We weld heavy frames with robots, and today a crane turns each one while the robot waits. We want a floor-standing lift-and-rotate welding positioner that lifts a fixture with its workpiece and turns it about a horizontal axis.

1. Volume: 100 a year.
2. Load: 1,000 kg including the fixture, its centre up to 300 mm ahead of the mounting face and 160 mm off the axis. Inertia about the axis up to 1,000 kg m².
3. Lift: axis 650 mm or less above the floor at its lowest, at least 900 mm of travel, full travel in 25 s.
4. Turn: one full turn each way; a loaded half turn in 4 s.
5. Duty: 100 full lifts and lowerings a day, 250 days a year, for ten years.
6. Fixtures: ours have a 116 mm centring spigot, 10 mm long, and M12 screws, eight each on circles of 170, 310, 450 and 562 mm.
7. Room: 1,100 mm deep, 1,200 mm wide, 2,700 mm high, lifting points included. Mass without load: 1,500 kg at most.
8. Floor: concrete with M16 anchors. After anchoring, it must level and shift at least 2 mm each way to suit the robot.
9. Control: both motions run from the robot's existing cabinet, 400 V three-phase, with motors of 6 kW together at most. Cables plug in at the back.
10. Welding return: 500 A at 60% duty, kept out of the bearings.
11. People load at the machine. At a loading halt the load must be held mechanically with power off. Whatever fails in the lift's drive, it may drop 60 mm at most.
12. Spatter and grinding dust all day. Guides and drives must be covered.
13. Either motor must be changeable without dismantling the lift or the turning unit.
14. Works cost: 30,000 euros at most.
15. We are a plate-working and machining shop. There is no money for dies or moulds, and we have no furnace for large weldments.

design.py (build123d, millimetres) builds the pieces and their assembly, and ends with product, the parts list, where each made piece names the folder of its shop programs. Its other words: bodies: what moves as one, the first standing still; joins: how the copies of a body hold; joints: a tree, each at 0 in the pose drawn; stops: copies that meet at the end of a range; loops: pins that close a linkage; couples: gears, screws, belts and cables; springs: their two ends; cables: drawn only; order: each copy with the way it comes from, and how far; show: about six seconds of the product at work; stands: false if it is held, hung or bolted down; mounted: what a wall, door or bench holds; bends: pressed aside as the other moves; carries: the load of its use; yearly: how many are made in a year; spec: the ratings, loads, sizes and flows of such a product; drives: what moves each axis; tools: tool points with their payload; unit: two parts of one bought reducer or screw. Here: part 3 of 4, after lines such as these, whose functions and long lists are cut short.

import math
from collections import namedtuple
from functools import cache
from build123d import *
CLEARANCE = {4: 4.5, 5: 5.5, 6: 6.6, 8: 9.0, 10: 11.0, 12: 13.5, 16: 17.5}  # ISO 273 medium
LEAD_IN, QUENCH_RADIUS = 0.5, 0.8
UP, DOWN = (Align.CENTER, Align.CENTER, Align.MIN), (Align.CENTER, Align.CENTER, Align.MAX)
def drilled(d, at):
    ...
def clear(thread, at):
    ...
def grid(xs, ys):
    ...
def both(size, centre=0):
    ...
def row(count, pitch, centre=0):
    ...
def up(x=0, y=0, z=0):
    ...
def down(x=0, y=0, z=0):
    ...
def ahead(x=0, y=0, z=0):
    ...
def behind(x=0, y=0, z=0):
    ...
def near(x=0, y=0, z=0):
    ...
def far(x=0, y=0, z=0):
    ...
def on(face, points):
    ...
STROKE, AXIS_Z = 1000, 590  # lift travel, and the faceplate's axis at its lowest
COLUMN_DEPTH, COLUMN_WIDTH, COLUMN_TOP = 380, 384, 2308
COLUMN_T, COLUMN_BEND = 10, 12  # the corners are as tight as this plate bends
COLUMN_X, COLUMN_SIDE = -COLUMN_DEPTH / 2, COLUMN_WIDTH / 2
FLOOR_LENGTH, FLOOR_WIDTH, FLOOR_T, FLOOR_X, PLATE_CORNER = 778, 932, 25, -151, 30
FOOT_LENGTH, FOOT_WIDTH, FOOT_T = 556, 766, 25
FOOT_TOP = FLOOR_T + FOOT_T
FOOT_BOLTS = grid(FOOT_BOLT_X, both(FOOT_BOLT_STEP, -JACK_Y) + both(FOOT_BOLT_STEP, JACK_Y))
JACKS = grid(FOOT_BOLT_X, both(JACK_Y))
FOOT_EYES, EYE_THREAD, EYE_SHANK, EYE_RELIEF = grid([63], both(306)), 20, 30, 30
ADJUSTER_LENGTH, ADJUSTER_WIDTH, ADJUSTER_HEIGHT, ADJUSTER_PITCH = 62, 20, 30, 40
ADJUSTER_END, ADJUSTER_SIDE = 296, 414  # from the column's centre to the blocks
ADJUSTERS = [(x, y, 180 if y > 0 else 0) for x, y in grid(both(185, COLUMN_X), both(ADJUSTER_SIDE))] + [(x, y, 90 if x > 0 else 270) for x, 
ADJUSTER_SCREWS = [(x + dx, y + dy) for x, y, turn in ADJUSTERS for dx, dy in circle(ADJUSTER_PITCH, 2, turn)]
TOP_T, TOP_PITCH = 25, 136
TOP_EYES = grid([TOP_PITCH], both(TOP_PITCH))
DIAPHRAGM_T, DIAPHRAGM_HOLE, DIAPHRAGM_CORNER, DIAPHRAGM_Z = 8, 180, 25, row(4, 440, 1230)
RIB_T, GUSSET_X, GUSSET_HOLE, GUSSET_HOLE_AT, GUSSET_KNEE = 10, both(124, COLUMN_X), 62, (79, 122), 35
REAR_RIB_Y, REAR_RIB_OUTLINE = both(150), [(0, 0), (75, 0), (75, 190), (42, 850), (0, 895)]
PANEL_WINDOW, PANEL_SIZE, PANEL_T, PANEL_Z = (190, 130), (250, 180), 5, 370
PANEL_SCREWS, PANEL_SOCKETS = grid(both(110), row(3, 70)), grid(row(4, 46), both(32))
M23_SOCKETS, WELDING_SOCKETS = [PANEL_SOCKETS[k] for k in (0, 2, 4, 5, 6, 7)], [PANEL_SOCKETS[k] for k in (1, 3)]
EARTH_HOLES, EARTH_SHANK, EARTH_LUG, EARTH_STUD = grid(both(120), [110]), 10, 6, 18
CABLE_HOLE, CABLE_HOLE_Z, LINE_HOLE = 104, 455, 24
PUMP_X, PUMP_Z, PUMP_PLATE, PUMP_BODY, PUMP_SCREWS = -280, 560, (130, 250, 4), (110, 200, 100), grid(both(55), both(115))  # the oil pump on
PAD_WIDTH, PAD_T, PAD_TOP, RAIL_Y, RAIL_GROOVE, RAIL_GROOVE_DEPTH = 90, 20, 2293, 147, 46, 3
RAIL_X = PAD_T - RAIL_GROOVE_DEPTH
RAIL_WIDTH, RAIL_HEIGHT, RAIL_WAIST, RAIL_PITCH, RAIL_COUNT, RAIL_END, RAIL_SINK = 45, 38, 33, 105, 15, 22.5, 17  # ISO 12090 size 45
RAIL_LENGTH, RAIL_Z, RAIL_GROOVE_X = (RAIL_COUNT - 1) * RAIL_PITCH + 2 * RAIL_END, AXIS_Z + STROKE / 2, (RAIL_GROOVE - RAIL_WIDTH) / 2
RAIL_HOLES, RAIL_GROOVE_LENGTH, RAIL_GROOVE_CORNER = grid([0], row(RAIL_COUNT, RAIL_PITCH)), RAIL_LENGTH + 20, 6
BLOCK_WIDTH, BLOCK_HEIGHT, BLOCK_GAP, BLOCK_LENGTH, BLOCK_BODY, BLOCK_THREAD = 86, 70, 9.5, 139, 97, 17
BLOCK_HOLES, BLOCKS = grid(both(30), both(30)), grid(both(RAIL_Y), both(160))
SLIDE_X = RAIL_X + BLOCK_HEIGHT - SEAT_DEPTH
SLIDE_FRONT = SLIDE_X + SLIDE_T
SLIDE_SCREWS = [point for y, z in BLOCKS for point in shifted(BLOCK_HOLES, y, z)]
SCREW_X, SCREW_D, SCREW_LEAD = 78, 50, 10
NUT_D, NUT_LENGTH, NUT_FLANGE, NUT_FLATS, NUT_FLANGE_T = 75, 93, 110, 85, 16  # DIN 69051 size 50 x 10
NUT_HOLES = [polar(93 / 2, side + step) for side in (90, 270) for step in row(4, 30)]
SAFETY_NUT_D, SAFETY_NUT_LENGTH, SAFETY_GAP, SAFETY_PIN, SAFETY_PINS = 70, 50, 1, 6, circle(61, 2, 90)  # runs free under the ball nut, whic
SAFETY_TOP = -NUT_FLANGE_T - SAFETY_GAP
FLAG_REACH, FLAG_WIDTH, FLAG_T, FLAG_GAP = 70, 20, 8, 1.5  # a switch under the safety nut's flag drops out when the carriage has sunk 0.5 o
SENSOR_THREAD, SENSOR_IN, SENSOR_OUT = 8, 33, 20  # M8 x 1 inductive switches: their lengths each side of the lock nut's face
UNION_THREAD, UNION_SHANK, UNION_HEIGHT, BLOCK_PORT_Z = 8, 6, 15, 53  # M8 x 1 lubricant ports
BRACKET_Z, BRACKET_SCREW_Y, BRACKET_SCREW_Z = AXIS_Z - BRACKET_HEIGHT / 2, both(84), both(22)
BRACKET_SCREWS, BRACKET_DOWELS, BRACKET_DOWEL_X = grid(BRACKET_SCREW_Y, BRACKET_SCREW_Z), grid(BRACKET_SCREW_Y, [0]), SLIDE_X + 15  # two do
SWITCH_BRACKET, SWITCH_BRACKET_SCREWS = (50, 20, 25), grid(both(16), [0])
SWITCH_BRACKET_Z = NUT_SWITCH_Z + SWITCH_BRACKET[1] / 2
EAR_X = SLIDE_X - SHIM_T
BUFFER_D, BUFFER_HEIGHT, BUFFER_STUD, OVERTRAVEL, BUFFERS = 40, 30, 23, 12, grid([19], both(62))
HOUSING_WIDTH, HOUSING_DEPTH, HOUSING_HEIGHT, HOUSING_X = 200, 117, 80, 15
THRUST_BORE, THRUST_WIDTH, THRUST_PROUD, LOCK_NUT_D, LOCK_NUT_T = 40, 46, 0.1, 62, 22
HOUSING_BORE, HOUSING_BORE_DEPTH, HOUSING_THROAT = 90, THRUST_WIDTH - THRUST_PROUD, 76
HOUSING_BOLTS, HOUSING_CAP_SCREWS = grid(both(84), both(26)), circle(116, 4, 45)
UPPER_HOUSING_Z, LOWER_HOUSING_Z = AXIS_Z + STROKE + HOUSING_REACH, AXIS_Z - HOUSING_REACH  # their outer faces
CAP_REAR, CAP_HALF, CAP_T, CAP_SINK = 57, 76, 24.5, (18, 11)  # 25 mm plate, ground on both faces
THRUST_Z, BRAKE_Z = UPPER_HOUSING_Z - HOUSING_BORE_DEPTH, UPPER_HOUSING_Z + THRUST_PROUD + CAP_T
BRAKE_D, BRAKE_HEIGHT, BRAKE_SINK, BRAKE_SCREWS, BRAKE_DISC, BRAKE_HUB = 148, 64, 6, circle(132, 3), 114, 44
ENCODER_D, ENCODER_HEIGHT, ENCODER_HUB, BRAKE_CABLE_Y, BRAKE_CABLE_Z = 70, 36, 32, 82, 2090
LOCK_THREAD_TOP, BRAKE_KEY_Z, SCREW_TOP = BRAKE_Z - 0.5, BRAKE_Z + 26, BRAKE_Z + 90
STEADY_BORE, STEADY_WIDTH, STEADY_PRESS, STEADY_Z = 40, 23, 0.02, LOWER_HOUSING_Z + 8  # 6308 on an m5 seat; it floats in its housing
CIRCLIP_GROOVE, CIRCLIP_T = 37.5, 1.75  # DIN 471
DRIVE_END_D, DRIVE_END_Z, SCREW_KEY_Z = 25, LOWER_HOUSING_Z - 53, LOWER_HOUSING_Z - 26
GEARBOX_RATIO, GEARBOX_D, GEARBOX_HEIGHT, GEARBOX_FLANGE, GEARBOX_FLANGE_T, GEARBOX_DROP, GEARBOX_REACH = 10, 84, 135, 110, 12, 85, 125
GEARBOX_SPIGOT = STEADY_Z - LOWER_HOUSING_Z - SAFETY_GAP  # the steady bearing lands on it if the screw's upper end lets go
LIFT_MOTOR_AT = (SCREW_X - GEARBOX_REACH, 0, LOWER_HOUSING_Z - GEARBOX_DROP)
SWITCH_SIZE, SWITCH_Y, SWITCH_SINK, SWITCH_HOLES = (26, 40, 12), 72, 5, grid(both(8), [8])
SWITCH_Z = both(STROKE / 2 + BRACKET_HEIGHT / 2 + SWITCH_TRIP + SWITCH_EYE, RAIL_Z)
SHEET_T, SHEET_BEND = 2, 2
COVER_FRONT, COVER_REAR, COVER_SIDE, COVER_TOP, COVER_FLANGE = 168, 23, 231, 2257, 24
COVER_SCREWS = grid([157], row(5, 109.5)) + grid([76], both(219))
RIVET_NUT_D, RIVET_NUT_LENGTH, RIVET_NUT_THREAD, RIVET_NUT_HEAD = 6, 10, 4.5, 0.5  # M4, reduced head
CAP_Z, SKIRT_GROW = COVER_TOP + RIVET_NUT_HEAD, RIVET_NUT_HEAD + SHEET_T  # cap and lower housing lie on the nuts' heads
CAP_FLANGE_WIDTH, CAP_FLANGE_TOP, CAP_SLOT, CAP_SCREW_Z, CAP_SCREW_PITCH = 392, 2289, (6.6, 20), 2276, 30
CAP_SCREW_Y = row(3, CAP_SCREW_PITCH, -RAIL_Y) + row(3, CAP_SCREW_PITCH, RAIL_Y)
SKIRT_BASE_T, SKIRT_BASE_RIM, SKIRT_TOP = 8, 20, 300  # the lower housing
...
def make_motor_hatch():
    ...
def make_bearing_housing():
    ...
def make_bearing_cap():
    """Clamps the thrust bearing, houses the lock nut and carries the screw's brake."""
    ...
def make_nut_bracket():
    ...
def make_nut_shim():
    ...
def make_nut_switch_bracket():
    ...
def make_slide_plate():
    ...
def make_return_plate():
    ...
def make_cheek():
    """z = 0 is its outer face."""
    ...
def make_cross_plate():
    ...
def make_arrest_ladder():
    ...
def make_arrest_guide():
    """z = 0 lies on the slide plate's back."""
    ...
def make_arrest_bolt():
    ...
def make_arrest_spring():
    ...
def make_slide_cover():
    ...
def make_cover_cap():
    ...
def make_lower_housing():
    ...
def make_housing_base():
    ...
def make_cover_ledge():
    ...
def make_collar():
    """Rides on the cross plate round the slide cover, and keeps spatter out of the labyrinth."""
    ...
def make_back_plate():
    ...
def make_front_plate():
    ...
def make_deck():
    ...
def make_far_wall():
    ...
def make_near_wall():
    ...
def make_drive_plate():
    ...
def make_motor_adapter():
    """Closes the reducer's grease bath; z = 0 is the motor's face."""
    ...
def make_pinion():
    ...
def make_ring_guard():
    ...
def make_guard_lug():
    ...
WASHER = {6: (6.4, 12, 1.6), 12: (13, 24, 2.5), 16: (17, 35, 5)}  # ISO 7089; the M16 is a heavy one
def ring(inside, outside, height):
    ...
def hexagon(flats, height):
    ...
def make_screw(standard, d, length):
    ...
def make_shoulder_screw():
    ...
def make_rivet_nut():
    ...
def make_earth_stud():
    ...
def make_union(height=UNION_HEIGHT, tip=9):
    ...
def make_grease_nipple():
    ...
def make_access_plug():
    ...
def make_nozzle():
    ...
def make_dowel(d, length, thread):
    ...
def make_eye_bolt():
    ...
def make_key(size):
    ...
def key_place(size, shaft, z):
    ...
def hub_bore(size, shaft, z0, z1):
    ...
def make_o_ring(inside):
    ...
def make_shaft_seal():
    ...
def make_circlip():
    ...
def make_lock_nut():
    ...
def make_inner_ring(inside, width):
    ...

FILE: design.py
@cache
def make_outer_ring(inside, width):
    middle, ball = (inside + HOUSING_BORE) / 4, 0.15 * (HOUSING_BORE - inside)
    with BuildPart() as outer:
        add(ring(2 * middle + 1.2 * ball, HOUSING_BORE, width))
        with Locations((0, 0, width / 2)):
            Torus(middle, ball + 0.04, mode=Mode.SUBTRACT)
    return outer.part


@cache
def make_buffer():
    with BuildPart() as buffer:
        barrel(BUFFER_D, 0, BUFFER_HEIGHT)
        fillet(buffer.faces().sort_by(Axis.Z)[-1].edges(), 4)
        barrel(8, -BUFFER_STUD, 0)
    return buffer.part


def make_arrest_buffer_case():
    neck = ABSORBER_BODY - ABSORBER_NECK
    with BuildPart() as case:
        barrel(ABSORBER_D, 0, ABSORBER_BODY)
        for y in both(ABSORBER_FLATS / 2):  # flats for a spanner
            span(both(ABSORBER_D / 2), (y, 2 * y), (neck, ABSORBER_BODY), Mode.SUBTRACT)
        barrel(10, -ABSORBER_STUD, 0)
        barrel(ABSORBER_BORE, ABSORBER_FLOOR, neck, Mode.SUBTRACT)
        barrel(ABSORBER_ROD + 0.06, neck, ABSORBER_BODY, Mode.SUBTRACT)
    return case.part


def make_arrest_buffer_elastomer():
    with BuildPart() as filling:  # under pressure; it flows round the piston as the rod is driven in
        barrel(ABSORBER_BORE, ABSORBER_FLOOR, ABSORBER_BODY - ABSORBER_NECK - ABSORBER_PISTON[1] + 0.5)
    return filling.part


def make_arrest_buffer_plunger():
    (piston, piston_t), (head, head_t), neck = ABSORBER_PISTON, ABSORBER_HEAD, ABSORBER_BODY - ABSORBER_NECK
    with BuildPart() as plunger:
        barrel(piston, neck - piston_t, neck)
        barrel(ABSORBER_ROD, neck, ABSORBER_HEIGHT)
        barrel(head, ABSORBER_HEIGHT - head_t, ABSORBER_HEIGHT)
        chamfer(plunger.faces().sort_by(Axis.Z)[-1].edges(), 1)
    return plunger.part


def opening(width, length, grow, z):
    """The outline of a round or oval hole, grown outward."""
    with BuildSketch(Plane.XY.offset(z)) as shape:
        if length > width:
            SlotOverall(length + 2 * grow, width + 2 * grow, rotation=90)
        else:
            Circle(width / 2 + grow)
    return shape.sketch


def make_grommet(width, length, t, lip, wall):
    with BuildPart() as grommet:
        extrude(opening(width, length, 3, 0), 2)
        extrude(opening(width, length, 0, 0), -t)
        extrude(opening(width, length, lip, -t), -2)
        extrude(opening(width, length, -wall, 2), -t - 4, mode=Mode.SUBTRACT)
    return grommet.part


@cache
def make_bush(hole):
    with BuildPart() as bush:
        barrel(hole + 6, 0, 2)
        barrel(hole + 0.6, -7, 0)  # squeezed in its hole
        chamfer(bush.faces().sort_by(Axis.Z)[0].edges(), 1)
        barrel(hole - 6, -7, 2, Mode.SUBTRACT)
    return bush.part


@cache
def make_socket():
    with BuildPart() as socket:  # keyed M23 socket with an M25 x 1.5 shank
        add(hexagon(30, 5))
        barrel(25, -14, 0)
        barrel(PLUG_THREAD, 5, 22)
        barrel(19, 10, 22, Mode.SUBTRACT)
        span((8, 10), both(1), (10, 20))
    return socket.part


@cache
def make_welding_socket():
    with BuildPart() as socket:  # a brass contact in an insulating body with an M32 x 1.5 shank
        add(hexagon(38, 6))
        barrel(34, 0, 22)
        barrel(32, -9, 0)
        barrel(24, -14, 0)  # terminal
        barrel(13, -6, 22, Mode.SUBTRACT)
        span((4.5, 7), both(2), (12, 16))  # the bayonet's pin
    return socket.part


@cache
def make_plug():
    with BuildPart() as plug:
        barrel(27, 0, 22)
        barrel(22, 22, PLUG_LENGTH)
        barrel(PLUG_THREAD, 0, PLUG_DEPTH, Mode.SUBTRACT)
    return plug.part


# ---------------------------------------------------------------- bought: guides and drives


def rail_section(play):
    wide, waist, high = RAIL_WIDTH / 2 + play, RAIL_WAIST / 2 + play, RAIL_HEIGHT
    right = [(wide, 0), (wide, 0.45 * high), (waist, 0.58 * high), (waist, 0.68 * high), (wide, 0.8 * high), (wide, 0.95 * high + play), (wide - 0.05 * high, high + play)]
    return near() * outline(right + [(-x, z) for x, z in right[::-1]])


@cache
def make_rail():
    with BuildPart() as rail:
        extrude(rail_section(0), RAIL_LENGTH / 2, both=True)
        bore([drilled(14, RAIL_HOLES)], up(z=RAIL_HEIGHT), RAIL_HEIGHT)
        bore([drilled(20, RAIL_HOLES)], up(z=RAIL_HEIGHT), RAIL_SINK)
    return rail.part


@cache
def make_rail_block():
    with BuildPart() as block:
        span(both(BLOCK_WIDTH / 2), both(BLOCK_BODY / 2), (BLOCK_GAP, BLOCK_HEIGHT))
        span(both(BLOCK_WIDTH / 2 - 1.5), both(BLOCK_LENGTH / 2), (BLOCK_GAP, BLOCK_HEIGHT - 3))  # end caps with wipers
        extrude(rail_section(0.05), BLOCK_LENGTH / 2, both=True, mode=Mode.SUBTRACT)
        bore([drilled(10, BLOCK_HOLES)], up(z=BLOCK_HEIGHT), BLOCK_THREAD + 1)
        recess(UNION_THREAD, UNION_SHANK + 2, BLOCK_PORT, 0)
    return block.part


def make_ball_screw():
    with BuildPart() as screw:
        barrel(SCREW_D, STEADY_Z + STEADY_WIDTH, THRUST_Z)
        chamfer(screw.edges().filter_by(GeomType.CIRCLE), 1.5)
        barrel(THRUST_BORE, THRUST_Z, LOCK_THREAD_TOP)
        barrel(DRIVE_END_D, LOCK_THREAD_TOP, SCREW_TOP)
        barrel(STEADY_BORE + STEADY_PRESS, STEADY_Z, STEADY_Z + STEADY_WIDTH)
        barrel(STEADY_BORE, STEADY_Z - 6, STEADY_Z)
        barrel(DRIVE_END_D, DRIVE_END_Z, STEADY_Z)
        ends = screw.faces().sort_by(Axis.Z)
        chamfer(ends[0].edges() + ends[-1].edges(), 1)
        with Locations((0, 0, STEADY_Z - CIRCLIP_T - 0.1)):
            add(ring(CIRCLIP_GROOVE, STEADY_BORE, CIRCLIP_T + 0.1), mode=Mode.SUBTRACT)
        for z in (SCREW_KEY_Z, BRAKE_KEY_Z):
            add(key_place(SCREW_KEY, DRIVE_END_D, z) * make_key(SCREW_KEY), mode=Mode.SUBTRACT)
    return screw.part


def make_ball_nut():
    with BuildPart() as nut:
        barrel(NUT_FLANGE, -NUT_FLANGE_T, 0)
        span(both(NUT_FLATS / 2), both(NUT_FLANGE), (-NUT_FLANGE_T, 0), Mode.INTERSECT)
        barrel(NUT_D - 0.02, 0, NUT_LENGTH - NUT_FLANGE_T)
        chamfer(nut.faces().sort_by(Axis.Z)[-1].edges(), 1)
        barrel(SCREW_D + 0.2, -NUT_FLANGE_T, NUT_LENGTH, Mode.SUBTRACT)
        bore([clear(10, NUT_HOLES)], up(), NUT_FLANGE_T)
        bore([drilled(SAFETY_PIN, SAFETY_PINS)], down(z=-NUT_FLANGE_T), 10)
        recess(UNION_THREAD, UNION_SHANK + 2, NUT_PORT, 0)
    return nut.part


def make_safety_nut():
    bottom = SAFETY_TOP - SAFETY_NUT_LENGTH
    with BuildPart() as nut:
        barrel(SAFETY_NUT_D, bottom, SAFETY_TOP)
        span((0, FLAG_REACH), both(FLAG_WIDTH / 2), (bottom, bottom + FLAG_T))
        barrel(SCREW_D + 0.6, bottom, SAFETY_TOP, Mode.SUBTRACT)
        with Locations(*SAFETY_PINS):  # keep it from turning
            barrel(SAFETY_PIN, SAFETY_TOP, SAFETY_TOP + 8)
    return nut.part


def make_brake_case():
    top = BRAKE_HEIGHT + ENCODER_HEIGHT
    with BuildPart() as case:
        barrel(BRAKE_D, 0, BRAKE_HEIGHT)
        barrel(ENCODER_D, BRAKE_HEIGHT, top)
        span(both(20), (BRAKE_D / 2 - 5, BRAKE_CABLE_Y + 12), (30, BRAKE_HEIGHT))  # terminal box
        barrel(BRAKE_HUB + 2, 0, 50, Mode.SUBTRACT)
        barrel(BRAKE_DISC + 4, 9, 19.1, Mode.SUBTRACT)
        barrel(ENCODER_HUB + 0.06, 0, top - 4, Mode.SUBTRACT)
        bore([clear(6, BRAKE_SCREWS)], up(z=BRAKE_HEIGHT), BRAKE_HEIGHT)
        bore([drilled(11, BRAKE_SCREWS)], up(z=BRAKE_HEIGHT), BRAKE_SINK)
    return case.part


def make_brake_rotor():
    with BuildPart() as rotor:
        barrel(BRAKE_HUB, 2, 48)
        barrel(BRAKE_DISC, 9.05, 19.05)
        barrel(ENCODER_HUB, 48, SCREW_TOP - BRAKE_Z)
        hub_bore(SCREW_KEY, DRIVE_END_D, 0, 47)
        barrel(DRIVE_END_D + 0.02, 0, SCREW_TOP - BRAKE_Z, Mode.SUBTRACT)
    return rotor.part


GEARBOX_INPUT = ahead(x=-GEARBOX_REACH, z=-GEARBOX_DROP)


def make_gearbox_case():
    with BuildPart() as case:
        span(both(GEARBOX_FLANGE / 2), both(GEARBOX_FLANGE / 2), (-GEARBOX_FLANGE_T, 0))
        add(ring(HOUSING_THROAT, HOUSING_BORE - 0.02, GEARBOX_SPIGOT))
        barrel(GEARBOX_D, -GEARBOX_HEIGHT, 0)
        with Locations(GEARBOX_INPUT):
            span(both(28), both(35), (0, GEARBOX_REACH))
            span(both(LIFT_SERVO.size / 2), both(LIFT_SERVO.size / 2), (0, SERVO_FLANGE_T))
            barrel(LIFT_SERVO.spigot, 0, SERVO_SPIGOT + 1, Mode.SUBTRACT)
            barrel(36.06, 0, 50, Mode.SUBTRACT)
            barrel(44.06, 33.95, 46.05, Mode.SUBTRACT)  # the input shaft's bearing
            barrel(24, 0, GEARBOX_REACH, Mode.SUBTRACT)
        barrel(45.06, 6 - GEARBOX_HEIGHT, 4, Mode.SUBTRACT)
        barrel(72, -GEARBOX_DROP - 24.05, -GEARBOX_DROP + 14, Mode.SUBTRACT)
        bore(CAP_HOLES[:1], up(), GEARBOX_FLANGE_T)
        bore([drilled(8, LIFT_SERVO.bolts)], GEARBOX_INPUT * down(), SERVO_FLANGE_T)
    return case.part


def make_gearbox_output():
    with BuildPart() as output:
        barrel(45, 8 - GEARBOX_HEIGHT, 0)
        barrel(70, -GEARBOX_DROP - 24, -GEARBOX_DROP - 11.5)  # crown wheel
        hub_bore(SCREW_KEY, DRIVE_END_D, DRIVE_END_Z - LOWER_HOUSING_Z - 3, 0)
    return output.part


def make_gearbox_input():
    with BuildPart() as shaft:
        barrel(36, SERVO_SPIGOT + 1.5, 49.95)
        barrel(44, 34, 46)
        barrel(22, 45, GEARBOX_REACH - 24)
        hub_bore(MOTOR_KEY, LIFT_SERVO.shaft, 0, LIFT_SERVO.shaft_length + 1)
    return shaft.part


def octagon(size, z0, z1):
    with BuildSketch(Plane.XY.offset(z0)) as shape:
        RegularPolygon(size / 2, 8, major_radius=False, rotation=22.5)
    extrude(shape.sketch, z1 - z0)


def servo_sockets(servo):
    """Where the power-and-brake plug and the encoder plug seat; they point along the shaft."""
    height, tail = servo.size / 2 + SERVO_SOCKET, -servo.stator - servo.brake
    return [up(-15, height, -servo.stator + 32), up(15, height, tail - 6)]


def socket_boss(place):
    with Locations(place):
        span(both(12), (-SERVO_SOCKET - 2, 12), (-28, -2))
        barrel(PLUG_THREAD, -2, PLUG_DEPTH)


def make_servo_stator(servo):
    with BuildPart() as stator:
        with BuildSketch():
            RectangleRounded(servo.size, servo.size, 8)
        extrude(amount=-SERVO_FLANGE_T)
        barrel(servo.spigot - 0.02, 0, SERVO_SPIGOT)
        octagon(servo.size, -servo.stator, -SERVO_FLANGE_T)
        socket_boss(servo_sockets(servo)[0])
        barrel(0.55 * servo.size + 1, 16 - servo.stator, -22, Mode.SUBTRACT)
        for z in (16 - servo.stator, -42):  # room of the end windings
            barrel(0.85 * servo.size, z, z + 20, Mode.SUBTRACT)
        barrel(SERVO_JOURNAL + 0.05, -servo.stator, SERVO_SPIGOT, Mode.SUBTRACT)
        bore([clear(8, servo.bolts)], up(), SERVO_FLANGE_T)
    return stator.part


def servo_key(servo):
    return key_place(MOTOR_KEY, servo.shaft, servo.shaft_length - MOTOR_KEY[2] / 2 - 2)


def make_servo_rotor(servo):
    tail = -servo.stator - servo.brake
    with BuildPart() as rotor:
        barrel(servo.shaft, 0, servo.shaft_length)
        chamfer(rotor.faces().sort_by(Axis.Z)[-1].edges(), LEAD_IN)
        barrel(SERVO_JOURNAL, tail - 10, SERVO_SPIGOT)
        barrel(0.55 * servo.size, 38 - servo.stator, -44)  # magnets
        for z in (16.05 - servo.stator, -32.05):  # bearings' shoulders
            barrel(SERVO_JOURNAL + 10, z, z + 10)
        barrel(0.7 * servo.size, -servo.stator - 12, -servo.stator - 6)  # brake disc
        barrel(44, tail - 14, tail - 10)  # encoder disc
        barrel(6, servo.shaft_length - 16, servo.shaft_length, Mode.SUBTRACT)
        add(servo_key(servo) * make_key(MOTOR_KEY), mode=Mode.SUBTRACT)
    return rotor.part


def make_servo_brake(servo):
    with BuildPart() as brake:
        octagon(servo.size, -servo.stator - servo.brake, -servo.stator)
        barrel(0.7 * servo.size + 4, -servo.stator - 12.3, -servo.stator, Mode.SUBTRACT)
        barrel(SERVO_JOURNAL + 4, -servo.stator - servo.brake, -servo.stator, Mode.SUBTRACT)
    return brake.part


def make_servo_encoder(servo):
    tail = -servo.stator - servo.brake
    with BuildPart() as encoder:
        octagon(servo.size, tail - servo.encoder, tail)
        socket_boss(servo_sockets(servo)[1])
        barrel(0.8 * servo.size, tail - 15, tail, Mode.SUBTRACT)
    return encoder.part


def make_rv_case():
    with BuildPart() as case:
        barrel(RV_FLANGE, -RV_FLANGE_T, 0)
        barrel(RV_SPIGOT - 0.03, 1 - RV_FLANGE_T - ADAPTER_SEAT, RV_OUTPUT - 4.5)
        barrel(RV_CARRIER - 9.9, -RV_TAIL, RV_OUTPUT, Mode.SUBTRACT)  # the ring of pins
        for z0, z1 in ((-RV_TAIL, -11.95), (0.95, RV_OUTPUT)):  # the two main bearings
            barrel(RV_CARRIER + 0.06, z0, z1, Mode.SUBTRACT)
        with Locations((0, 0, CASE_O_RING_Z - O_WIDTH / 2)):
            add(ring(RV_SPIGOT - 2 * O_DEPTH, RV_SPIGOT, O_WIDTH), mode=Mode.SUBTRACT)
        bore([clear(10, RV_BOLTS)], up(), RV_FLANGE_T)
    return case.part


RV_MOTOR_Z = -RV_FLANGE_T - ADAPTER_LENGTH
RV_HUB_END, RV_INPUT_END = RV_MOTOR_Z + TURN_SERVO.shaft_length + 3, -24


def make_rv_carrier():
    with BuildPart() as carrier:
        barrel(RV_CARRIER - 10, -RV_TAIL, RV_OUTPUT)
        barrel(RV_CARRIER, -35, -12)
        barrel(RV_CARRIER, 1, RV_OUTPUT)
        recess(PINION_SPIGOT, PINION_SPIGOT_HEIGHT + 1, up(z=RV_OUTPUT), 1)
        barrel(SEAL_BORE + 2, -RV_TAIL, RV_HUB_END + 1, Mode.SUBTRACT)
        barrel(18.2, -RV_TAIL, RV_OUTPUT, Mode.SUBTRACT)
        with Locations((0, 0, RV_OUTPUT - O_DEPTH)):
            add(ring(PINION_O_RING + O_CORD - O_WIDTH, PINION_O_RING + O_CORD + O_WIDTH, O_DEPTH), mode=Mode.SUBTRACT)
        bore([drilled(10, PINION_SCREWS)], up(z=RV_OUTPUT), 19)
    return carrier.part


def make_rv_input():
    with BuildPart() as shaft:
        (nose, length), end = SEAL_LEAD_IN, RV_HUB_END - RV_MOTOR_Z
        barrel(SEAL_BORE, SERVO_SPIGOT + 0.5, end - length)
        chamfer(shaft.faces().sort_by(Axis.Z)[0].edges(), LEAD_IN)
        with Locations((0, 0, end - length)):  # opens the shaft seal's lip
            Cone(SEAL_BORE / 2, nose / 2, length, align=UP)
        barrel(18, TURN_SERVO.shaft_length, RV_INPUT_END - RV_MOTOR_Z)
        hub_bore(MOTOR_KEY, TURN_SERVO.shaft, 0, TURN_SERVO.shaft_length)
        barrel(CLEARANCE[6], 0, -RV_MOTOR_Z, Mode.SUBTRACT)
    return shaft.part


RING_FRONT = FACE_X - INSULATOR_T - RING_X


def raceway(play):
    """The square section that the crossed rollers sweep."""
    radius, middle, reach = RING_RACE / 2, (TOOTH_X - RING_X + RING_HEIGHT) / 2, 9 + play
    return near() * outline([(radius - reach, middle), (radius, middle - reach), (radius + reach, middle), (radius, middle + reach)])


def make_slewing_inner():
    with BuildPart() as inner:
        add(ring(RING_BORE, RING_RACE - 1, RING_HEIGHT))
        revolve(raceway(0), Axis.Z)
        bore([clear(12, RING_BOLTS)], up(z=RING_HEIGHT), RING_HEIGHT)
        bore([drilled(20, RING_BOLTS)], up(z=RING_HEIGHT), RING_SINK)
        bore([drilled(6, OIL_HOLES[:1])], up(z=12), 12)
    return inner.part


def make_slewing_outer():
    with BuildPart() as outer:
        extrude(up(z=TOOTH_X - RING_X) * gear(RING_TEETH), TOOTH_WIDTH)
        barrel(RING_OUTER, TOOTH_X - RING_X, RING_FRONT)
        barrel(RING_RACE + 1, 0, RING_FRONT, Mode.SUBTRACT)
        revolve(raceway(0.06), Axis.Z, mode=Mode.SUBTRACT)
        bore(INSULATOR_HOLES, up(z=RING_FRONT), RING_FRONT)
    return outer.part


@cache
def make_brush_holder():
    """z = 0 is the far wall's outer face."""
    (width, height, reach), (lug_x, lug_z) = BRUSH_BOX, BRUSH_LUG
    with BuildPart() as holder:
        Box(*BRUSH_FOOT, align=UP)  # insulating foot
        span(both(width / 2), both(height / 2), (-reach, 30))
        with Locations((lug_x, 0)):  # terminal, under a boot
            barrel(14, 30, lug_z + 10)
        span(both(BRUSH_SIZE[0] / 2 + 0.05), both(BRUSH_SIZE[1] / 2 + 0.05), (-reach, 0), Mode.SUBTRACT)
        bore([clear(6, grid([0], BRUSH_SCREW_Z))], up(z=BRUSH_FOOT[2]), BRUSH_FOOT[2])
    return holder.part


@cache
def make_brush():
    axis, spring = -FAR_WALL_Y - FAR_WALL_T, 26
    with BuildPart() as brush:
        span(both(BRUSH_SIZE[0] / 2), both(BRUSH_SIZE[1] / 2), (axis, -spring))
        with Locations(ahead(z=axis)):  # bedded to the centre tube
            Cylinder(TUBE_D / 2, BRUSH_SIZE[0], mode=Mode.SUBTRACT)
        with Locations((0, 0, -spring)):  # the holder's spring
            add(ring(14, 18, spring))
    return brush.part


def make_solenoid_coil():
    """z = 0 lies on the slide plate's front."""
    (width, t), nose = SOLENOID_FLANGE, SOLENOID_X - SLIDE_FRONT
    with BuildPart() as coil:
        barrel(GUIDE_SPIGOT - 0.05, nose, nose + SOLENOID_LENGTH)
        chamfer(coil.edges().filter_by(GeomType.CIRCLE), 1)
        with BuildSketch():
            RectangleRounded(width, GUIDE_SPIGOT + 2, 8)
        extrude(amount=t)
        barrel(PLUNGER_D + 0.2, nose, PLUNGER_END + ARREST_STROKE + 0.5, Mode.SUBTRACT)
        barrel(6, 0, nose + SOLENOID_LENGTH, Mode.SUBTRACT)  # vents the pole and the room behind the bolt
        bore([clear(6, SOLENOID_SCREWS)], up(z=t), t)
    return coil.part


def make_solenoid_plunger():
    joint = PLUNGER_SHOULDER + 16
    with BuildPart() as plunger:
        barrel(8, PLUNGER_SHOULDER - PLUNGER_STUD, PLUNGER_SHOULDER)
        barrel(16, PLUNGER_SHOULDER, joint)
        barrel(PLUNGER_D, joint, PLUNGER_END)
        span(both(PLUNGER_D / 2), (PLUNGER_D / 2 - 1.5, PLUNGER_D / 2), (joint, PLUNGER_END), Mode.SUBTRACT)  # lets the air by
    return plunger.part


def make_hold_up_module():
    (width, height, depth), (gland, length, over) = HOLD_UP_SIZE, HOLD_UP_GLAND
    with BuildPart() as module:
        with BuildSketch():
            RectangleRounded(width, height, 4)
        extrude(amount=depth)
        with Locations(far(y=height / 2, z=over)):
            barrel(gland, 0, length)
        bore([clear(5, HOLD_UP_SCREWS)], up(z=depth), depth)
        bore([drilled(10, HOLD_UP_SCREWS)], up(z=depth), depth - HOLD_UP_FLOOR)
    return module.part


@cache
def make_sensor():
    with BuildPart() as switch:
        barrel(SENSOR_THREAD, -SENSOR_IN, SENSOR_OUT)
        add(hexagon(13, 4))  # lock nut
    return switch.part


def make_oil_pump():
    width, height, depth = PUMP_BODY
    with BuildPart() as pump:
        Box(*PUMP_PLATE, align=UP)
        with BuildSketch(Plane(far(y=-height / 2))):  # reservoir
            with Locations((0, depth / 2)):
                RectangleRounded(width, depth, 10)
        extrude(amount=height)
        with Locations(far(y=height / 2, z=0.7 * depth)):  # filler cap
            barrel(40, 0, 15)
        bore([clear(6, PUMP_SCREWS)], up(z=PUMP_PLATE[2]), PUMP_PLATE[2])
    return pump.part


@cache
def make_limit_switch():
    with BuildPart() as switch:
        Box(*SWITCH_SIZE, align=UP)
        bore([clear(4, SWITCH_HOLES)], up(z=SWITCH_SIZE[2]), SWITCH_SIZE[2])
        bore([drilled(8, SWITCH_HOLES)], up(z=SWITCH_SIZE[2]), SWITCH_SINK)
    return switch.part


def make_oil_distributor():
    with BuildPart() as oiler:
        span(both(52), (-20, 8), (0, OILER_DEPTH))
        for y in row(7, OILER_PITCH):  # metering valves, each with a cap above and a union below
            with Locations(far(x=y, z=OILER_DEPTH / 2 + 3)):
                barrel(OILER_PITCH - 1, -40, 12)
                barrel(OILER_PITCH - 4, -OILER_DROP, 18)
                for z0, z1 in ((-OILER_DROP + 2, -42), (13, 21)):
                    barrel(OILER_PITCH - 1, z0, z1)
        with Locations(behind(x=-52, y=-12, z=OILER_DEPTH / 2), ahead(x=52, y=-12, z=OILER_DEPTH / 2)):  # inlet, and the plug opposite
            barrel(12, 0, 8)
        bore([clear(5, OILER_SCREWS)], up(z=OILER_DEPTH), OILER_DEPTH)
    return oiler.part


# ---------------------------------------------------------------- bought: cable chain


def chain_tube(start, end, pivots):
    """A length of the chain along z. The ends at the pivots are V-shaped: they butt when it is straight and at its least radius."""
    half = CHAIN_HEIGHT / 2
    outer, inner = (half * math.tan(math.radians(angle / 2)) for angle in (CHAIN_BACK_BEND, CHAIN_BEND))
    low = [(-half, start + outer), (0, start), (half, start + inner)] if start in pivots else [(-half, start), (half, start)]
    high = [(half, end - inner), (0, end), (-half, end - outer)] if end in pivots else [(half, end), (-half, end)]
    with BuildPart() as tube:
        extrude(near() * outline(low + high), CHAIN_WIDTH / 2, both=True)
        span(both(half - CHAIN_LID), both(CHAIN_WIDTH / 2 - CHAIN_WALL), (start, end), Mode.SUBTRACT)
        for side in (near(y=-CHAIN_WIDTH / 2), far(y=CHAIN_WIDTH / 2)):
            for z in pivots:
                with Locations(up(z=z) * side):
                    barrel(CHAIN_EYE + 0.6, -CHAIN_WALL, 0, Mode.SUBTRACT)
                    if z == start:  # eye, outside
                        barrel(CHAIN_EYE, 0.1 - CHAIN_WALL / 2, 0)
                        span(both(12), (15, 22), (0.1 - CHAIN_WALL / 2, 0))
                        barrel(CHAIN_PIN + 0.2, -CHAIN_WALL, 0, Mode.SUBTRACT)
                    else:  # pin, from inside
                        barrel(CHAIN_EYE, -CHAIN_WALL, -0.1 - CHAIN_WALL / 2)
                        span(both(12), (-22, -15), (-CHAIN_WALL, -0.1 - CHAIN_WALL / 2))
                        barrel(CHAIN_PIN, -CHAIN_WALL, 0)
    return tube.part


@cache
def make_chain_link():
    with BuildPart() as link:
        add(chain_tube(0, CHAIN_PITCH, (0, CHAIN_PITCH)))
        for side in (near(y=-CHAIN_WIDTH / 2), far(y=CHAIN_WIDTH / 2)):
            bore([drilled(CHAIN_CATCH, CHAIN_CATCHES)], side, 2)
    return link.part


def chain_end(way, proud):
    """An end bracket, open toward the inside of the loop, with a thick back for its screws and a clamp that grips each cable."""
    back, inside = -CHAIN_HEIGHT / 2 - proud, CHAIN_WIDTH / 2 - CHAIN_WALL
    with BuildPart() as end:
        add(chain_tube(*sorted((0, way * CHAIN_END)), (0,)))
        span((0, CHAIN_HEIGHT / 2), both(inside), (way * 24, way * CHAIN_END), Mode.SUBTRACT)
        span((back, back + CHAIN_END_WALL), both(inside), (way * 24, way * CHAIN_END))
        span((back, 12), both(inside), (way * 38, way * 46))
        for y in both(CHAIN_WIDTH / 2):
            span(both(CHAIN_POCKET[0] / 2), both(CHAIN_POCKET[1], y), [way * z for z in CHAIN_POCKET_Z], Mode.SUBTRACT)
        bore([drilled(d, [(0, lane)]) for lane, d in LANES.values()], up(z=CHAIN_END), 2 * CHAIN_END)
        bore([clear(6, [(y, -way * z) for y, z in CHAIN_END_HOLES])], ahead(x=back + CHAIN_END_WALL), CHAIN_END_WALL)
    return end.part


def make_chain_fixed_end():
    return chain_end(-1, CHAIN_X - CHAIN_HEIGHT / 2 - TRAY_X)


def make_chain_moving_end():
    return chain_end(1, 0)  # the locking kind: the last link butts on it, and can't lean outward


@cache
def chain_pivots(lift):
    """The pivots (x, z) from the fixed end on: they lie on two uprights and a bow, a pitch apart."""

    def walk(bow_z):
        def point(run):
            angle = (run - bow_z + CHAIN_FIXED_Z) / CHAIN_RADIUS
            bent = min(max(angle, 0), math.pi)
            straight = (angle - bent) * CHAIN_RADIUS
            return (CHAIN_X + CHAIN_RADIUS * (1 - math.cos(bent)), bow_z + CHAIN_RADIUS * math.sin(bent) - abs(straight))

        pivots, run = [point(0)], 0
        for _ in range(CHAIN_LINKS):
            for _ in range(8):
                run += CHAIN_PITCH - math.dist(point(run), pivots[-1])
            pivots.append(point(run))
        return pivots

    bow_z = CHAIN_FIXED_Z + CHAIN_LINKS * CHAIN_PITCH / 2
    for _ in range(12):
        bow_z += (CHAIN_MOVING_Z + lift - walk(bow_z)[-1][1]) / 2
    return walk(bow_z)


def chain_headings(lift):
    pivots = chain_pivots(lift)
    return [abs(math.degrees(math.atan2(b[0] - a[0], b[1] - a[1]))) for a, b in zip(pivots, pivots[1:])]


def chain_bends(lift):
    headings = [0, *chain_headings(lift), 180]
    return [b - a for a, b in zip(headings, headings[1:])]


LINK_PLACES = [Location((x, CHAIN_Y, z), (0, heading, 0)) for (x, z), heading in zip(chain_pivots(0), chain_headings(0))]
BENDING = range(next(k for k, bend in enumerate(chain_bends(0)) if bend > 0.01), CHAIN_LINKS + 1)  # the links before these never leave the tray


def link_body(k):
    return "frame" if k < BENDING[0] else f"chain link {k + 1}"


# ---------------------------------------------------------------- where things go


def head(x, y=0):
    return ahead(x, y, AXIS_Z)


ADJUSTER_PLACES = [Location((x, y, FLOOR_T), (0, 0, turn)) for x, y, turn in ADJUSTERS]
UPPER_HOUSING, LOWER_HOUSING = up(SCREW_X, 0, UPPER_HOUSING_Z), down(SCREW_X, 0, LOWER_HOUSING_Z)

GEARBOX, NUT = up(SCREW_X, 0, LOWER_HOUSING_Z), up(SCREW_X, 0, BRACKET_Z)
LIFT_MOTOR, TURN_MOTOR = ahead(*LIFT_MOTOR_AT) * Rot(0, 0, 90), head(ADAPTER_X, PINION_Y)
REDUCER, PUMP = head(DRIVE_X, PINION_Y), far(PUMP_X, COLUMN_SIDE, PUMP_Z)
BOLT, SPRING, GUIDE, SOLENOID = (ahead(x, ARREST_Y, ARREST_Z) for x in (BOLT_X, SPRING_X, SLIDE_X, SLIDE_FRONT))
ABSORBER, HOLD_UP, SWITCH_SEAT = up(ABSORBER_X, ARREST_Y, ABSORBER_Z), head(SLIDE_FRONT) * up(*HOLD_UP_AT), ahead(SLIDE_FRONT, 0, SWITCH_BRACKET_Z)
BOLT_SWITCH_PLACES, NUT_SWITCH = on(GUIDE * GUIDE_BOTTOM, GUIDE_SWITCHES), SWITCH_SEAT * NUT_SWITCH_FACE
PANEL, THRUST_TOP, BRAKE = COLUMN_BACK * up(z=PANEL_T), UPPER_HOUSING * up(z=THRUST_PROUD), up(SCREW_X, 0, BRAKE_Z)
BLOCK_PLACES = [head(RAIL_X) * Location((y, z, 0), (0, 0, 0 if z > 0 else 180)) for y, z in BLOCKS]
SWITCH_PLACES = [ahead(0, SWITCH_Y, z) * Rot(0, 0, turn) for z, turn in zip(SWITCH_Z, (180, 0))]
LAP_PLACES = [face(x, side * COVER_SIDE, SKIRT_SCREW_Z) for face, side in ((near, -1), (far, 1)) for x in SKIRT_SCREW_X]
RIVET_NUT_PLACES = on(up(z=COVER_TOP), COVER_SCREWS) + LAP_PLACES
UNION_PLACES = [*(place * BLOCK_PORT for place in BLOCK_PLACES), NUT * NUT_PORT, *(behind(BOX_X[1], y, AXIS_Z + z) for y, z in OIL_HOLES)]
WALL_FACES = [near(y=BACK_Y[0] + DECK_T, z=AXIS_Z), far(y=FAR_WALL_Y + FAR_WALL_T, z=AXIS_Z)]
CABLE_BUSH_PLACES, WALL_LINE_PLACES = ([up(x=x, z=z) * face for face in WALL_FACES] for x, z in (WALL_HOLE_AT, WALL_LINE_AT))
BUSH_PLACES = [*on(ahead(), COLUMN_LINES), far(CHAIN_X, COLUMN_SIDE, OIL_FEED_Z), up(*DECK_HOLE_AT, AXIS_Z + DECK_TOP), up(*SHELF_HOLE_AT, UPRIGHT_Z[0] + SHELF_T), *WALL_LINE_PLACES, head(SLIDE_FRONT) * up(*ARREST_LINE_AT)]
BRUSH_PLACES = [up(x=x) * WALL_FACES[1] * Rot(0, 0, turn) for x, turn in zip(BRUSH_X, (180, 0))]
ACCESS_PLACES = [head(RING_X if math.hypot(*point) < RING_ROOM else FRONT_FACE) * Location(point) for point in HEAD_SCREWS]
DOWEL_PLACES = on(head(BOX_X[0]), HEAD_DOWELS) + on(head(DRIVE_FACE), DRIVE_DOWELS) + on(head(BRACKET_DOWEL_X), BRACKET_DOWELS)
REAR_INSULATOR_X = TOOTH_X - INSULATOR_T
EARTH_PLACES = [COLUMN_BACK * up(*EARTH_HOLES[0]), COLUMN_BACK * down(*EARTH_HOLES[1], -COLUMN_T), down(*DECK_EARTH_AT, AXIS_Z + DECK_TOP - DECK_T)]
FIXED_END, MOVING_END = up(CHAIN_X, CHAIN_Y, CHAIN_FIXED_Z), Location((CHAIN_X + 2 * CHAIN_RADIUS, CHAIN_Y, CHAIN_MOVING_Z), (0, 180, 0))
PLUG_PLACES = [motor * place for motor, servo in ((LIFT_MOTOR, LIFT_SERVO), (TURN_MOTOR, TURN_SERVO)) for place in servo_sockets(servo)]


def push_screw(place, length):
    """A push screw's tip bears on the foot plate's edge."""
    x, y, _ = place.position
    gap = ADJUSTER_SIDE - FOOT_WIDTH / 2 if abs(y) == ADJUSTER_SIDE else ADJUSTER_END - FOOT_LENGTH / 2
    return place * near(y=gap - length, z=ADJUSTER_HEIGHT / 2)


# All screws are class 10.9 or better, tightened as for 8.8, with thread locker; jack and push screws get it once they are set.
Screws = namedtuple("Screws", "standard d length body places")
SCREWS = {
    "Foot bolt": Screws("ISO4762", 16, 50, "frame", on(up(z=FOOT_TOP + WASHER[16][2]), FOOT_BOLTS)),
    "Jack screw": Screws("ISO4762", 16, 40, "frame", on(up(z=FLOOR_T + 40), JACKS)),
    "Block screw": Screws("ISO7380", 10, 45, "frame", on(up(z=FLOOR_T + ADJUSTER_HEIGHT), ADJUSTER_SCREWS)),
    "Push screw": Screws("ISO4762", 12, 50, "frame", [push_screw(place, 50) for place in ADJUSTER_PLACES]),
    "Rail screw": Screws("ISO4762", 12, 35, "frame", [place for y in both(RAIL_Y) for place in on(ahead(RAIL_X + RAIL_HEIGHT - RAIL_SINK, y, RAIL_Z), RAIL_HOLES)]),
    "Switch screw": Screws("ISO4762", 4, 12, "frame", [place for switch in SWITCH_PLACES for place in on(switch * up(z=SWITCH_SIZE[2] - SWITCH_SINK), SWITCH_HOLES)]),
    "Housing bolt": Screws("ISO4762", 12, 130, "frame", on(UPPER_HOUSING * HOUSING_FACE, HOUSING_BOLTS) + on(LOWER_HOUSING * HOUSING_FACE, HOUSING_BOLTS)),
    "Bearing cap screw": Screws("ISO4762", 10, 30, "frame", on(BRAKE * up(z=-CAP_SINK[1]), HOUSING_CAP_SCREWS)),
    "Brake screw": Screws("ISO4762", 6, 70, "frame", on(BRAKE * up(z=BRAKE_HEIGHT - BRAKE_SINK), BRAKE_SCREWS)),
    "Pump screw": Screws("ISO4762", 6, 12, "frame", on(PUMP * up(z=PUMP_PLATE[2]), PUMP_SCREWS)),
    "Gearbox screw": Screws("ISO4762", 10, 30, "frame", on(LOWER_HOUSING * up(z=GEARBOX_FLANGE_T), HOUSING_CAP_SCREWS)),
    "Lift motor screw": Screws("ISO4762", 8, 25, "frame", on(LIFT_MOTOR * down(z=-SERVO_FLANGE_T), LIFT_SERVO.bolts)),
    "Panel screw": Screws("ISO7380", 6, 12, "frame", on(PANEL, PANEL_SCREWS)),
    "Hatch screw": Screws("ISO7380", 6, 12, "frame", on(HATCH * up(z=PANEL_T), PANEL_SCREWS)),
    "Cap screw": Screws("ISO7380", 4, 12, "frame", on(up(z=CAP_Z + SHEET_T), COVER_SCREWS)),
    "Cap flange screw": Screws("ISO7380", 6, 10, "frame", on(ahead(PAD_T + SHEET_T), grid(CAP_SCREW_Y, [CAP_SCREW_Z]))),
    "Lap screw": Screws("ISO7380", 4, 12, "frame", [place * up(z=SKIRT_GROW) for place in LAP_PLACES]),
    "Base screw": Screws("ISO4762", 6, 16, "frame", on(up(z=FOOT_TOP + SKIRT_BASE_T), SKIRT_BASE_SCREWS)),
    "Tray screw": Screws("ISO7380", 6, 10, "frame", on(near(y=-COLUMN_SIDE - TRAY_T), TRAY_SCREWS)),
    "Fixed end screw": Screws("ISO4762", 6, 20, "frame", on(ahead(TRAY_X + CHAIN_END_WALL, CHAIN_Y, CHAIN_FIXED_Z), CHAIN_END_HOLES)),
    "Nut screw": Screws("ISO4762", 10, 30, "carriage", on(NUT * down(z=-NUT_FLANGE_T), NUT_HOLES)),
    "Slide screw": Screws("ISO4762", 10, 50, "carriage", on(head(SLIDE_FRONT), SLIDE_SCREWS)),
    "Nut bracket screw": Screws("ISO4762", 12, 60, "carriage", on(head(SLIDE_FRONT), BRACKET_SCREWS)),
    "Return screw": Screws("ISO4762", 12, 130, "carriage", on(head(SLIDE_FRONT), RETURN_SCREWS)),  # 5 x 39 kN clamp each cheek; the load prises with 4 kNm and shears with 7 kN
    "Guide screw": Screws("ISO4762", 12, 60, "carriage", on(SOLENOID, GUIDE_SCREWS)),
    "Guide pin": Screws("ISO4762", 6, 12, "carriage", on(GUIDE * GUIDE_FACE, [GUIDE_PIN])),
    "Solenoid screw": Screws("ISO4762", 6, 16, "carriage", on(SOLENOID * up(z=SOLENOID_FLANGE[1]), SOLENOID_SCREWS)),
    "Hold-up screw": Screws("ISO4762", 5, 12, "carriage", on(HOLD_UP * up(z=HOLD_UP_FLOOR), HOLD_UP_SCREWS)),
    "Switch bracket screw": Screws("ISO4762", 6, 35, "carriage", on(SWITCH_SEAT * up(z=SWITCH_BRACKET[2]), SWITCH_BRACKET_SCREWS)),
    "Cross plate screw": Screws("ISO4762", 12, 35, "carriage", on(head(CROSS_FRONT), CROSS_SCREWS)),
    "Collar screw": Screws("ISO7380", 5, 8, "carriage", on(head(CROSS_FRONT + SHEET_T), COLLAR_SCREWS)),
    "Head screw": Screws("ISO4762", 12, 35, "carriage", on(head(BOX_X[0] + WASHER[12][2]), HEAD_SCREWS)),
    "Ring bolt": Screws("ISO4762", 12, 55, "carriage", on(head(RING_X + RING_HEIGHT - RING_SINK), RING_BOLTS)),
    "Brush screw": Screws("ISO4762", 6, 20, "carriage", [place for holder in BRUSH_PLACES for place in on(holder * up(z=BRUSH_FOOT[2]), grid([0], BRUSH_SCREW_Z))]),
    "Reducer bolt": Screws("ISO4762", 10, 110, "carriage", on(TURN_MOTOR * down(), RV_BOLTS)),
    "Turn motor screw": Screws("ISO4762", 8, 30, "carriage", on(TURN_MOTOR * down(z=-SERVO_FLANGE_T), TURN_SERVO.bolts)),
    "Drive plate screw": Screws("ISO4762", 12, 30, "carriage", on(head(DRIVE_FACE), DRIVE_SCREWS)),
    "Guard screw": Screws("ISO7380", 5, 8, "carriage", on(head(FRONT_FACE + SHEET_T), LUG_SCREWS)),
    "Gear cover screw": Screws("ISO7380", 5, 8, "carriage", on(head(DRIVE_FACE + SHEET_T), [*GEAR_TABS, GEAR_END_SCREW])),
    "Motor cover screw": Screws("ISO7380", 6, 10, "carriage", [behind(BOX_X[1] - SHEET_T, y, AXIS_Z + z) for y, z in HOOD_SCREWS + HOOD_TAB_SCREWS]),
    "Bracket screw": Screws("ISO4762", 6, 18, "carriage", on(head(FRONT_FACE + STAND_T + WASHER[6][2]), STAND_SCREWS)),
    "Distributor screw": Screws("ISO4762", 5, 20, "carriage", on(ahead(UPRIGHT_FRONT + OILER_DEPTH, CHAIN_Y, OILER_Z), OILER_SCREWS)),
    "Moving end screw": Screws("ISO4762", 6, 16, "carriage", on(behind(CHAIN_FRONT - CHAIN_END_WALL, CHAIN_Y, CHAIN_MOVING_Z), CHAIN_END_HOLES)),
    "Draw bolt": Screws("ISO4762", 6, 40, "turn rotor", [REDUCER * up(z=RV_INPUT_END + BONDED_SEAL[2])]),
    "Pinion screw": Screws("ISO4762", 10, 30, "pinion", on(head(TOOTH_X + TOOTH_WIDTH - PINION_SINK[1], PINION_Y), PINION_SCREWS)),
    "Faceplate screw": Screws("ISO4762", 10, 65, "table", on(head(FACE_FRONT - FACE_SINK[1]), FACE_SCREWS)),  # 16 x 24 kN put 10 MPa on the clamp ring's insulator
    "Tube screw": Screws("ISO4762", 5, 12, "table", on(head(FACE_X - TUBE_FLANGE_T) * down(), TUBE_SCREWS)),
}


def screws(name):
    kind = SCREWS[name]
    return [place * make_screw(kind.standard, kind.d, kind.length) for place in kind.places]


def washers(name):
    kind = SCREWS[name]
    return [place * up(z=-WASHER[kind.d][2]) * ring(*WASHER[kind.d]) for place in kind.places]


if __name__ == "__main__":
    assembly = Compound(children=[
        make_floor_plate(),  # Floor plate-1
        up(z=FLOOR_T) * make_foot_plate(),  # Foot plate-1
        make_near_column_half(),  # Near column half-1
        make_far_column_half(),  # Far column half-1
        *[up(COLUMN_X, 0, z) * make_diaphragm() for z in DIAPHRAGM_Z],  # Diaphragm
        up(COLUMN_X, 0, COLUMN_TOP - TOP_T) * make_top_plate(),  # Top plate-1
        *[face(x, side * COLUMN_SIDE, FOOT_TOP) * make_gusset() for face, side in ((behind, -1), (ahead, 1)) for x in GUSSET_X],  # Gusset
        *[far(-COLUMN_DEPTH, y, FOOT_TOP) * make_rear_rib() for y in REAR_RIB_Y],  # Rear rib
        ahead() * make_rail_pad(),  # Rail pad-1
        *[place * Rot(0, 0, 90) * make_eye_bolt() for place in on(up(COLUMN_X, 0, COLUMN_TOP), TOP_EYES) + on(up(z=FOOT_TOP), FOOT_EYES)],  # Eye bolt
        *[place * make_adjusting_block() for place in ADJUSTER_PLACES],  # Adjusting block
        *washers("Foot bolt"),  # Foot washer
        *screws("Foot bolt"),  # Foot bolt
        *screws("Jack screw"),  # Jack screw
        *screws("Block screw"),  # Block screw
        *screws("Push screw"),  # Push screw
        COLUMN_BACK * make_socket_panel(),  # Socket panel-1
        *[place * make_socket() for place in on(PANEL, M23_SOCKETS)],  # Panel socket
        *[place * make_welding_socket() for place in on(PANEL, WELDING_SOCKETS)],  # Welding socket
        *screws("Panel screw"),  # Panel screw
        HATCH * make_motor_hatch(),  # Motor hatch-1
        *screws("Hatch screw"),  # Hatch screw
        *[place * make_earth_stud() for place in EARTH_PLACES],  # Earth stud
        near(CHAIN_X, -COLUMN_SIDE, CABLE_HOLE_Z) * make_grommet(CABLE_HOLE, CABLE_HOLE, COLUMN_T, 3, 4),  # Column grommet-1
        up(*HOOD_HOLE_AT, AXIS_Z + HOOD_HALF + SHEET_T) * make_grommet(HOOD_HOLE, HOOD_HOLE, SHEET_T, 1, 3),  # Cover grommet-1
        near(COLLAR_WINDOW_AT[0], -COLLAR_SIDE, COLLAR_WINDOW_AT[1]) * make_grommet(*COLLAR_WINDOW, SHEET_T, 1, 3),  # Collar grommet-1
        *[place * make_bush(LINE_HOLE) for place in BUSH_PLACES],  # Line bush
        *[place * make_bush(WALL_HOLE) for place in CABLE_BUSH_PLACES],  # Cable bush
        *[place * make_union() for place in UNION_PLACES],  # Lubricant union
        head(FRONT_FACE) * up(*OIL_HOLES[1]) * make_nozzle(),  # Lubricant nozzle-1
        PUMP * make_oil_pump(),  # Oil pump-1
        *screws("Pump screw"),  # Pump screw
        *[ahead(RAIL_X, y, RAIL_Z) * make_rail() for y in both(RAIL_Y)],  # Rail
        *screws("Rail screw"),  # Rail screw
        *[place * make_rail_block() for place in BLOCK_PLACES],  # Rail block
        *[place * make_limit_switch() for place in SWITCH_PLACES],  # Limit switch
        *screws("Switch screw"),  # Switch screw
        up(SCREW_X) * make_ball_screw(),  # Ball screw-1
        NUT * make_ball_nut(),  # Ball nut-1
        NUT * make_safety_nut(),  # Safety nut-1
        NUT * make_nut_bracket(),  # Nut bracket-1
        *[head(EAR_X, y) * make_nut_shim() for y in BRACKET_SCREW_Y],  # Nut shim
        *screws("Nut screw"),  # Nut screw
        *[place * make_bearing_housing() for place in (UPPER_HOUSING, LOWER_HOUSING)],  # Bearing housing
        *screws("Housing bolt"),  # Housing bolt
        *[place * make_buffer() for housing in (UPPER_HOUSING, LOWER_HOUSING) for place in on(housing * down(z=-HOUSING_HEIGHT), BUFFERS)],  # Buffer
        up(SCREW_X, 0, THRUST_Z) * make_inner_ring(THRUST_BORE, THRUST_WIDTH),  # Thrust inner ring-1
        up(SCREW_X, 0, THRUST_Z) * make_outer_ring(THRUST_BORE, THRUST_WIDTH),  # Thrust outer ring-1
        THRUST_TOP * make_lock_nut(),  # Lock nut-1
        THRUST_TOP * make_bearing_cap(),  # Bearing cap-1
        *screws("Bearing cap screw"),  # Bearing cap screw
        BRAKE * make_brake_case(),  # Screw brake case-1
        BRAKE * make_brake_rotor(),  # Screw brake rotor-1
        *screws("Brake screw"),  # Brake screw
        up(SCREW_X, 0, STEADY_Z) * make_inner_ring(STEADY_BORE, STEADY_WIDTH),  # Steady inner ring-1
        up(SCREW_X, 0, STEADY_Z) * make_outer_ring(STEADY_BORE, STEADY_WIDTH),  # Steady outer ring-1
        up(SCREW_X, 0, STEADY_Z - CIRCLIP_T) * make_circlip(),  # Circlip-1
        *[up(SCREW_X) * key_place(SCREW_KEY, DRIVE_END_D, z) * make_key(SCREW_KEY) for z in (SCREW_KEY_Z, BRAKE_KEY_Z)],  # Screw key
        GEARBOX * make_gearbox_case(),  # Gearbox case-1
        GEARBOX * make_gearbox_output(),  # Gearbox output-1
        LIFT_MOTOR * make_gearbox_input(),  # Gearbox input-1
        *screws("Gearbox screw"),  # Gearbox screw
        LIFT_MOTOR * make_servo_stator(LIFT_SERVO),  # Lift motor stator-1
        LIFT_MOTOR * make_servo_rotor(LIFT_SERVO),  # Lift motor rotor-1
        LIFT_MOTOR * make_servo_brake(LIFT_SERVO),  # Lift motor brake-1
        LIFT_MOTOR * make_servo_encoder(LIFT_SERVO),  # Lift motor encoder-1
        LIFT_MOTOR * servo_key(LIFT_SERVO) * make_key(MOTOR_KEY),  # Motor key-1
        *screws("Lift motor screw"),  # Lift motor screw
        *[place * make_plug() for place in PLUG_PLACES],  # Motor plug
        head(SLIDE_X) * make_slide_plate(),  # Slide plate-1
        *[near(0, y, CHEEK_Z) * make_return_plate() for y in both(RETURN_Y + CHEEK_T / 2)],  # Return plate
        *[near(0, side * CHEEK_SIDE, CHEEK_Z) * Rot(turn, 0, 0) * make_cheek() for side, turn in ((-1, 180), (1, 0))],  # Cheek
        *screws("Return screw"),  # Return screw
        *screws("Slide screw"),  # Slide screw
        *screws("Nut bracket screw"),  # Nut bracket screw
        SWITCH_SEAT * make_nut_switch_bracket(),  # Nut switch bracket-1
        *screws("Switch bracket screw"),  # Switch bracket screw
        NUT_SWITCH * make_sensor(),  # Nut switch-1
        ahead(LADDER_X, ARREST_Y) * make_arrest_ladder(),  # Arrest ladder-1
        *[place * make_shoulder_screw() for place in on(ahead(LADDER_X), LADDER_SCREWS)],  # Ladder screw
        ABSORBER * make_arrest_buffer_case(),  # Arrest buffer case-1
        ABSORBER * make_arrest_buffer_elastomer(),  # Arrest buffer elastomer-1
        ABSORBER * make_arrest_buffer_plunger(),  # Arrest buffer plunger-1
        GUIDE * make_arrest_guide(),  # Arrest guide-1
        BOLT * make_arrest_bolt(),  # Arrest bolt-1
        SPRING * make_arrest_spring(),  # Arrest spring-1
        *[place * make_sensor() for place in BOLT_SWITCH_PLACES],  # Bolt switch
        GUIDE * GUIDE_TOP * up(*GUIDE_NIPPLE) * make_grease_nipple(),  # Grease nipple-1
        *screws("Guide pin"),  # Guide pin
        *screws("Guide screw"),  # Guide screw
        SOLENOID * make_solenoid_coil(),  # Solenoid coil-1

        SOLENOID * make_solenoid_plunger(),  # Solenoid plunger-1
        *screws("Solenoid screw"),  # Solenoid screw
        HOLD_UP * make_hold_up_module(),  # Hold-up module-1
        *screws("Hold-up screw"),  # Hold-up screw
        make_slide_cover(),  # Slide cover-1
        *[place * make_rivet_nut() for place in RIVET_NUT_PLACES],  # Rivet nut
        make_cover_cap(),  # Cover cap-1
        *screws("Cap screw"),  # Cap screw
        *screws("Cap flange screw"),  # Cap flange screw
        make_lower_housing(),  # Lower housing-1
        up(z=FOOT_TOP) * make_housing_base(),  # Housing base-1
        *[Location((LEDGE_X, side * (COVER_SIDE + RIVET_NUT_HEAD), COVER_FOOT - LEDGE_SIZE[2]), (0, 0, turn)) * make_cover_ledge() for side, turn in ((-1, 180), (1, 0))],  # Cover ledge
        *screws("Lap screw"),  # Lap screw
        *screws("Base screw"),  # Base screw
        head(CROSS_X) * make_cross_plate(),  # Cross plate-1
        *screws("Cross plate screw"),  # Cross plate screw
        make_collar(),  # Collar-1
        *screws("Collar screw"),  # Collar screw
        head(CROSS_FRONT) * make_back_plate(),  # Back plate-1
        head(BOX_X[1]) * make_front_plate(),  # Front plate-1
        *[up(z=z) * make_deck() for z in (AXIS_Z - DECK_TOP, AXIS_Z + DECK_TOP - DECK_T)],  # Deck
        near(0, FAR_WALL_Y + FAR_WALL_T, AXIS_Z) * make_far_wall(),  # Far wall-1
        near(0, BACK_Y[0] + 2 * DECK_T, AXIS_Z) * make_near_wall(),  # Near wall-1
        *washers("Head screw"),  # Head washer
        *screws("Head screw"),  # Head screw
        *[place * make_access_plug() for place in ACCESS_PLACES],  # Access plug
        *[place * make_dowel(DOWEL_D + DOWEL_PRESS, DOWEL_LENGTH, 6) for place in DOWEL_PLACES],  # Dowel
        head(RING_X) * make_slewing_inner(),  # Slewing inner ring-1
        head(RING_X) * make_slewing_outer(),  # Slewing outer ring-1
        *screws("Ring bolt"),  # Ring bolt
        *[place * make_brush_holder() for place in BRUSH_PLACES],  # Brush holder
        *[place * make_brush() for place in BRUSH_PLACES],  # Earth brush
        *screws("Brush screw"),  # Brush screw
        head(DRIVE_X) * make_drive_plate(),  # Drive plate-1
        *screws("Drive plate screw"),  # Drive plate screw
        REDUCER * make_rv_case(),  # Reducer case-1
        REDUCER * make_rv_carrier(),  # Reducer carrier-1
        TURN_MOTOR * make_rv_input(),  # Reducer input gear-1
        REDUCER * up(z=CASE_O_RING_Z) * make_o_ring(CASE_O_RING),  # Case O-ring-1
        TURN_MOTOR * make_motor_adapter(),  # Motor adapter-1
        TURN_MOTOR * up(z=SERVO_SPIGOT + 2) * make_shaft_seal(),  # Shaft seal-1
        TURN_MOTOR * up(z=O_DEPTH - O_CORD / 2) * make_o_ring(MOTOR_O_RING),  # Motor O-ring-1
        *[TURN_MOTOR * face * up(0, ADAPTER_PLUG_Z, -1) * make_screw("DIN906", 10, 8) for face in PLUG_FACES],  # Grease plug
        *screws("Reducer bolt"),  # Reducer bolt
        TURN_MOTOR * make_servo_stator(TURN_SERVO),  # Turn motor stator-1
        TURN_MOTOR * make_servo_rotor(TURN_SERVO),  # Turn motor rotor-1
        TURN_MOTOR * make_servo_brake(TURN_SERVO),  # Turn motor brake-1
        TURN_MOTOR * make_servo_encoder(TURN_SERVO),  # Turn motor encoder-1
        TURN_MOTOR * servo_key(TURN_SERVO) * make_key(MOTOR_KEY),  # Motor key-2
        *screws("Turn motor screw"),  # Turn motor screw
        REDUCER * up(z=RV_INPUT_END) * ring(*BONDED_SEAL),  # Bonded seal-1
        *screws("Draw bolt"),  # Draw bolt
        head(TOOTH_X - O_DEPTH + O_CORD / 2, PINION_Y) * make_o_ring(PINION_O_RING),  # Pinion O-ring-1
        head(TOOTH_X, PINION_Y) * make_pinion(),  # Pinion-1
        *screws("Pinion screw"),  # Pinion screw
        head(FRONT_FACE) * make_ring_guard(),  # Ring guard-1
        *[head(FRONT_FACE) * Rot(0, 0, angle) * make_guard_lug() for angle in LUG_ANGLES],  # Guard lug
        *screws("Guard screw"),  # Guard screw
